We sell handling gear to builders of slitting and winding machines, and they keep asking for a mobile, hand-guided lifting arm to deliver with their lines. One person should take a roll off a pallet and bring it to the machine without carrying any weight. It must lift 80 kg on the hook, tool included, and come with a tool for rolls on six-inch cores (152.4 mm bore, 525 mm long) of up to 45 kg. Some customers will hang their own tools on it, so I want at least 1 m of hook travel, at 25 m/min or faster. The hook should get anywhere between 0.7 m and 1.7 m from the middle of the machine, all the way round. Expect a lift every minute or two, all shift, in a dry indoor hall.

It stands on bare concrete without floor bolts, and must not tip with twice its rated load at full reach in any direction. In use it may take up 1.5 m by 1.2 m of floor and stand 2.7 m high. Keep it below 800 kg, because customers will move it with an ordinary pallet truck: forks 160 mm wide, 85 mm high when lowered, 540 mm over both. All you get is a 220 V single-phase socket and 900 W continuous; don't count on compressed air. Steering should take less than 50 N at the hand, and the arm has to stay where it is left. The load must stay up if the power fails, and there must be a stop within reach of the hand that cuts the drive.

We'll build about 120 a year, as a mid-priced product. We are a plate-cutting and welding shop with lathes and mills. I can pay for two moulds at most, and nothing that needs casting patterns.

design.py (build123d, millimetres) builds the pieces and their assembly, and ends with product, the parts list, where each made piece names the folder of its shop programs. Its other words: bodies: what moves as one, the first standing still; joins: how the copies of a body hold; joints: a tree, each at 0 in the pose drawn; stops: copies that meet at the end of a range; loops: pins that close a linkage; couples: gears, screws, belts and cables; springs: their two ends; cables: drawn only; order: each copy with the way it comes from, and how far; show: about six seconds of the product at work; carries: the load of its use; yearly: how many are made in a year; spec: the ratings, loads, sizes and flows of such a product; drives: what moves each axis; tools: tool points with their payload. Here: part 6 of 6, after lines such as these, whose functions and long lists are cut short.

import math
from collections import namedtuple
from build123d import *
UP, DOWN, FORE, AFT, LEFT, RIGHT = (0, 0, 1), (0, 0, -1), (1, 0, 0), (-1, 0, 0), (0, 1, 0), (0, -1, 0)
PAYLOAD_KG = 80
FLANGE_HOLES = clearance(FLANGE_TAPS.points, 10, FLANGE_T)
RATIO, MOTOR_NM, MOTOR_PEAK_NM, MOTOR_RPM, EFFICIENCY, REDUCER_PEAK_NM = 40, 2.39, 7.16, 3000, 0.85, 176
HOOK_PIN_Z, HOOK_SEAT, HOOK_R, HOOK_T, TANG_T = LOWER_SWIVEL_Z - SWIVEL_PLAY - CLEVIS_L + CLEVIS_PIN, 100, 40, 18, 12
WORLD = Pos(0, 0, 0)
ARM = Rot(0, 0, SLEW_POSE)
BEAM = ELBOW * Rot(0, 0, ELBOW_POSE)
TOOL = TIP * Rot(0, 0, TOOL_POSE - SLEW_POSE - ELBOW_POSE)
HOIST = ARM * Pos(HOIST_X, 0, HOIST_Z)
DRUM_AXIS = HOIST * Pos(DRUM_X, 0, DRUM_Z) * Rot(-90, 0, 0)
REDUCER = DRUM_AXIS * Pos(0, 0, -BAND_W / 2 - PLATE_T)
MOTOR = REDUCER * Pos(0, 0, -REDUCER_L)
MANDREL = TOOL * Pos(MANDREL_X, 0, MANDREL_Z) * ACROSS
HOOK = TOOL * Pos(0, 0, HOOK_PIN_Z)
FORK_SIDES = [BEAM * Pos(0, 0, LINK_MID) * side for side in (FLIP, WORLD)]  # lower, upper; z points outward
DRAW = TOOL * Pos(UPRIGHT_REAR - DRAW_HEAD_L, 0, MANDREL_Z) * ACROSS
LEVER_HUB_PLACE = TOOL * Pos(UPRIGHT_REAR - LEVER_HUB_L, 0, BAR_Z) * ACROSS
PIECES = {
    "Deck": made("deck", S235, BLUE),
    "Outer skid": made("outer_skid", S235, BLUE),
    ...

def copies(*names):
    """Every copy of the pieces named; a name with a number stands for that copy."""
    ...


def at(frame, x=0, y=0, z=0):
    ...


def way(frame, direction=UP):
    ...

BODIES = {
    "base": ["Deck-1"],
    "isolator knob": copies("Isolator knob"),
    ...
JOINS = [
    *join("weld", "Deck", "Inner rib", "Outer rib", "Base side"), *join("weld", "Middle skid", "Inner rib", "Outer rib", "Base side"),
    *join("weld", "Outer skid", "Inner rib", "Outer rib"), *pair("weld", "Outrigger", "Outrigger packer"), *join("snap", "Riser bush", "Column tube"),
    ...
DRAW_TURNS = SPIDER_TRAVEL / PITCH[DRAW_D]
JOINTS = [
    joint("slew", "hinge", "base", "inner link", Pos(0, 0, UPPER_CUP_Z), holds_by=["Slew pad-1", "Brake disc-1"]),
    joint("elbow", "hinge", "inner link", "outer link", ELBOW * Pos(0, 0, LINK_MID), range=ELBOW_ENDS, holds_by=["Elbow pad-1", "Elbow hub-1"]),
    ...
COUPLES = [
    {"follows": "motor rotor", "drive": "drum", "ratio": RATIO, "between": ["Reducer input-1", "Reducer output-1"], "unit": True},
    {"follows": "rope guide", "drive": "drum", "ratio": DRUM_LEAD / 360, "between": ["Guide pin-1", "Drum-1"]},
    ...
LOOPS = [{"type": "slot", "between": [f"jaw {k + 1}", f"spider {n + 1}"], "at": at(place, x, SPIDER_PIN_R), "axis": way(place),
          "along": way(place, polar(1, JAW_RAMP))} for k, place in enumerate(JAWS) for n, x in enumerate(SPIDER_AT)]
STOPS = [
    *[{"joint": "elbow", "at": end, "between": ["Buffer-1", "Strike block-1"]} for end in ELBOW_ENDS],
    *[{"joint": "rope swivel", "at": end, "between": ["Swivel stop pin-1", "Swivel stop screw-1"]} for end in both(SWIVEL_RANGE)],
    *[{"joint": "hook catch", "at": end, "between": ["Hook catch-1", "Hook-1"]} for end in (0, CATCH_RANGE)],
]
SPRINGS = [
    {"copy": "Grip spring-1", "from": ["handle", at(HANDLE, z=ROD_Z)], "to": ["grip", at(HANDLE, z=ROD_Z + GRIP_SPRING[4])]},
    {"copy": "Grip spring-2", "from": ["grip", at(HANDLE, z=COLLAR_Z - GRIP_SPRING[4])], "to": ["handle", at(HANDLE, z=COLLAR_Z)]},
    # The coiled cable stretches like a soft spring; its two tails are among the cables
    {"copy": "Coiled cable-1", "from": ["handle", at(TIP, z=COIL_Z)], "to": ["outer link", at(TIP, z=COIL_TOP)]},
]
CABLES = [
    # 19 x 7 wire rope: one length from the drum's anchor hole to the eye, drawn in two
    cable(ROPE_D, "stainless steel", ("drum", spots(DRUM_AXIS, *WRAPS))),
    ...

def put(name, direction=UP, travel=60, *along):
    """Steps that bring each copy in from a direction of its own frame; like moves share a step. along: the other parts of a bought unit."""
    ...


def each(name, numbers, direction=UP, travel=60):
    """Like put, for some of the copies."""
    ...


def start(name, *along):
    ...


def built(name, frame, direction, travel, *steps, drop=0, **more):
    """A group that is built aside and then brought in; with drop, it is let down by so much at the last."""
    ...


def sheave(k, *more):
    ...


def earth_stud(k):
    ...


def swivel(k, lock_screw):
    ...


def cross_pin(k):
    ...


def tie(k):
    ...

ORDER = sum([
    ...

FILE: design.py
    built("slew head", WORLD, UP, 110, start("Head housing"), put("Head flange", DOWN, 90), put("Head gusset", FORE), put("Slew cup-1", UP, 60, "Slew cone"),
          put("Slew seal-1", DOWN, 20), put("Brake disc"), put("Disc screw", UP, 30),
          built("spindle", WORLD, UP, 300, start("Spindle"), put("Slew plate", UP, 40), put("Drive ring", DOWN, 12), put("Drive pin", UP, 30)),
          put("Slew cup-2", UP, 70, "Slew cone"), put("Slew seal-2", DOWN, 40), put("Slew spacer", UP, 45), put("Slew nut", UP, 40),
          put("Head cover", DOWN, 20), put("Head cover screw", UP, 25),
          put("Slip ring stator", DOWN, 50, "Slip ring rotor"), put("Slip ring screw", UP, 15), put("Grease nipple", UP, 15)),
    [{"put": [f"Head bolt-{k + 1}"], "path": [[0, 0, 35], list(Vector(p[:2]).normalized() * 120)]} for k, p in enumerate(FLANGE_HOLES.points)],
    built("inner link", WORLD, UP, 60, start("Inner tube"), put("Hub flange", DOWN), put("Root gusset", FORE), put("End cap", DOWN), put("Hoist pad"),
          put("Elbow hub", FORE), put("Strike block"), put("Friction block", DOWN), put("Friction block screw", UP, 40), put("Mains gland-2", UP, 20), put("Signal gland-1", UP, 20),
          each("Grommet", (1, 2), DOWN, 15), put("Link lid", UP, 15), put("Link lid screw", UP, 15)),
    put("Hub bolt", UP, 50), put("Slew pad"), put("Slew spring"), put("Friction adjuster", UP, 30), put("Elbow pad", UP, 20),
    built("outer link", BEAM, FORE, 120, start("Beam side-2"), put("Root web", RIGHT), put("Top strip", RIGHT), put("Bottom strip", RIGHT), put("Throat strip", RIGHT),
          put("Nose strip", RIGHT), put("Beam side-1"), put("Cheek"), put("Doubler-1"), put("Doubler-2", DOWN), put("Buffer", UP, 20), put("Loop grommet", DOWN, 15),
          put("Coil socket-1", UP, 25), put("Limit switch-3", DOWN, 60)),
    put("Pad pin", UP, 30), put("Elbow shim", UP, 30), put("Elbow shield", UP, 30), put("Elbow cup", UP, 30, "Elbow cone"), put("Elbow spring", UP, 25),
    *[built(f"elbow cap {k}", FORK_SIDES[k - 1], UP, 20, start(f"Elbow cap-{k}"), put(f"Elbow seal-{k}", DOWN, 12)) for k in (1, 2)], put("Elbow cap screw", UP, 25),
    put("Elbow adjuster", UP, 15), put("Elbow pin", UP, 270), put("Elbow sleeve", UP, 30), put("Elbow nut", UP, 20), put("Lock block", UP, 20), put("Lock block screw", UP, 25), put("Pin lock screw", UP, 50),
    built("sheave carrier", WORLD, UP, 30, start("Sheave plate"), put("Carrier outer ring", UP, 20, "Carrier inner ring"), put("Carrier ring", UP, 15),
          put("Carrier ring screw", UP, 20)),
    put("Carrier washer", UP, 15), put("Carrier screw", UP, 25), put("Sheave bush"),
    *[built(f"sheave {k}", WORLD, UP, 30, *sheave(k)) for k in (1, 2)], put("Sheave washer", UP, 15), put("Sheave screw", UP, 45),
    built("sheave 3", WORLD, UP, 130, *sheave(3, put("Tip bush", DOWN, 20), put("Tip spacer", UP, 15))),
    put("Axle washer", UP, 15), put("Axle screw", UP, 100), put("Axle nut", UP, 25), put("Rope keeper", UP, 90), put("Keeper nut", UP, 20),
    put("Tip cap", DOWN, 30), put("Tip cap screw", UP, 15), put("Fairlead", DOWN, 20), put("Coil hood", DOWN, 25), put("Hood screw", UP, 30), put("Limit nut-3", UP, 25),

    built("hoist", ARM, AFT, 110, start("Motor plate"),
          built("reducer", REDUCER, DOWN, 50, start("Reducer housing", "Reducer output", "Reducer input"), put("Shaft key-1", UP, 50)), put("Reducer screw", UP, 30),
          put("Gland wall", LEFT, 20), put("Gland wall screw", UP, 30), put("Mains gland-3", UP, 15), put("Signal gland-2", UP, 15),
          built("drum", DRUM_AXIS, UP, 50, start("Drum"), put("Rope clamp screw", UP, 35), put("Drum inner ring", UP, 20, "Drum outer ring")),
          put("Drum washer", UP, 110), put("Drum screw", UP, 125),
          put("Hoist post", DOWN), each("Post screw", (1, 2, 3, 4), UP, 40),
          built("rope guide", HOIST, FORE, 30, start("Rope guide"), put("Guide pin", DOWN, 30), put("Guide flag", UP, 25)), put("Guide rod", DOWN, 100),
          put("Hoist band", DOWN, 140), put("Hatch lid", UP, 15), put("Hatch screw", UP, 20), put("Rope funnel", UP, 30), put("Funnel ring", UP, 45), put("Funnel screw", UP, 25),
          [{"put": [copy], "path": [[12 * v for v in way(HOIST, AFT)], [140 * v for v in way(HOIST, LEFT)]]} for copy in copies("Funnel nut")],
          put("Bearing plate", DOWN, 30), each("Post screw", (5, 6, 7, 8), UP, 40),
          built("motor", MOTOR, DOWN, 45, start("Motor stator", "Motor rotor", "Motor brake", "Motor encoder"), put("Shaft key-2", UP, 50)),
          put("Motor screw", UP, 25), *[put(f"Limit {name}-{k}", UP, 60) for name in ("switch", "nut") for k in (1, 2)],
          put("Servo drive"), put("Contactor"), put("Breaker"), put("Braking resistor"), put("Power supply"), put("Unit screw", UP, 20),
          *earth_stud(1), put("Standoff", UP, 15), put("Controller board", UP, 15), put("Board screw", UP, 12)),
    [{"put": copies("Hoist shim"), "from": UP, "travel": 130}], put("Hoist bolt", UP, 35),
    put("Motor cover", UP, 310), put("Control cover", UP, 100), put("Cover screw", UP, 20), put("Coiled cable", DOWN, 30), tie(2), put("Coil plug-1", UP, 15),
    built("handle", WORLD, DOWN, 260, *swivel(1, "Clevis lock screw"), put("Handle rod", UP, 20), put("Grip spring-1", UP, 215),
          built("grip", WORLD, UP, 215, start("Grip"), put("Grip magnet", UP, 10), put("Ball bush", UP, 55)), put("Grip spring-2", UP, 85),
          built("collar", WORLD, UP, 80, start("Collar"), put("Grip pin", DOWN, 15), put("Hall sensor", DOWN, 25), put("Hand sensor", DOWN, 35), put("Collar insert", UP, 12)),
          put("Lower shell", UP, 35), put("Rod flange", UP, 90), put("Collar screw", UP, 30), put("Tension cell", UP, 90),
          built("rope swivel", WORLD, UP, 40, *swivel(2, "Swivel stop screw"), put("Swivel stop pin", UP, 55), put("Rope eye", UP, 30), *cross_pin(2)),
          put("Handle board", UP, 15), put("Handle board screw", UP, 12),
          built("handle band", WORLD, UP, 190, start("Handle band"), put("Display", UP, 10), put("Lamp", DOWN, 10)),
          built("upper shell", WORLD, UP, 130, start("Upper shell"), put("Shell insert", UP, 12), put("Stop button", UP, 35, "Stop button head"), put("Stop button nut", UP, 30)),
          put("Shell screw", UP, 80), put("Handle neck", UP, 80),
          built("coil dish", WORLD, UP, 30, start("Coil dish"), put("Coil socket-2", UP, 25), put("Socket nut", UP, 20)), put("Neck screw", UP, 80),
          put("Rope buffer", UP, 60), put("Limit disc", UP, 10), put("Coil plug-2", UP, 15), tie(1)),
    put("Hook", DOWN, 30, "Hook catch"), *cross_pin(1),
    built("roll tool", TOOL, AFT, 70, start("Upright"), put("Upright cap"), put("Bar sleeve", UP, 120), put("Steady sleeve", UP, 120),
          put("Upper bracket", FORE), put("Lower bracket", FORE), put("Mandrel flange"), put("Stiffener", RIGHT, 420), put("Stiffener screw", UP, 15), put("Top bar", UP, 160),
          built("lever", LEVER_HUB_PLACE, DOWN, 45, start("Lever hub"), put("Steering lever", UP, 25)), put("Lever hub screw", UP, 12),
          put("Hanger nut-1", DOWN, 235), put("Hanger", UP, 220), put("Hanger nut-2", UP, 210), put("Bar end", UP, 20), put("Bar end screw", UP, 15),
          put("Steady block"), put("Steady screw", UP, 160), put("Steady handle", DOWN, 25), put("Bracket screw", UP, 80), put("Bracket nut", UP, 45),
          put("Mandrel tube"), put("Mandrel screw", UP, 30),
          built("jaws", MANDREL, UP, 460, start("Spider"), put("Jaw", LEFT), put("Spider pin", UP, 40)),
          built("draw screw", DRAW, DOWN, 550, start("Draw screw"), put("Draw head", DOWN, 35), put("Draw pin", UP, 30)), put("Thrust plate", UP, 60), put("Thrust plate screw", UP, 25),
          put("Mandrel nose"), put("Nose screw", UP, 55), put("Draw key", UP, 150),
          built("roll", MANDREL, UP, 550, start("Roll core"), put("Roll film", UP, 450)),
          drop=34, aside={"Hook catch-1": [36 * v for v in way(HOOK, FORE)]}),  # the hanger pushes the catch open
    put("Mains plug"),
], [])

product = {
    "name": "Mobile folding-arm assist manipulator, 80 kg",
    "yearly": 120,
    "pieces": PIECES,
    "bodies": BODIES,
    "joins": JOINS,
    "joints": JOINTS,
    "stops": STOPS,
    "loops": LOOPS,
    "couples": COUPLES,
    "springs": SPRINGS,
    "cables": CABLES,
    "order": ORDER,
    "drives": [{"joint": "drum", "by": ["Motor stator-1", "Motor rotor-1"], "rated": round(MOTOR_NM * RATIO * EFFICIENCY),
                "peak": min(round(MOTOR_PEAK_NM * RATIO * EFFICIENCY), REDUCER_PEAK_NM), "speed": 6 * MOTOR_RPM / RATIO, "brake": True}],
    # The 80 kg include the tool, which weighs 27
    "tools": [{"on": "Hook-1", "at": at(HOOK, z=-HOOK_SEAT), "payload_kg": PAYLOAD_KG}],
    "carries": [{"on": ["Hook-1"], "newtons": round(9.81 * PAYLOAD_KG)}],
    "show": [{"move": {"drum": 380}, "seconds": 1.2}, {"move": {"draw screw": -360 * DRAW_TURNS}, "seconds": 0.6}, {"move": {"draw screw": 0}, "seconds": 0.6},
             {"move": {"drum": 0}, "seconds": 1.2}, {"move": {"slew": -60, "elbow": 70, "hook swivel": -90}, "seconds": 1.6},
             {"move": {"slew": 75, "elbow": -95, "hook swivel": 90}, "seconds": 2.4}, {"move": {"slew": 0, "elbow": 0, "hook swivel": 0}, "seconds": 1.6}],
    "spec": {"grams": 690000, "volts": 220, "watts": 900},
}
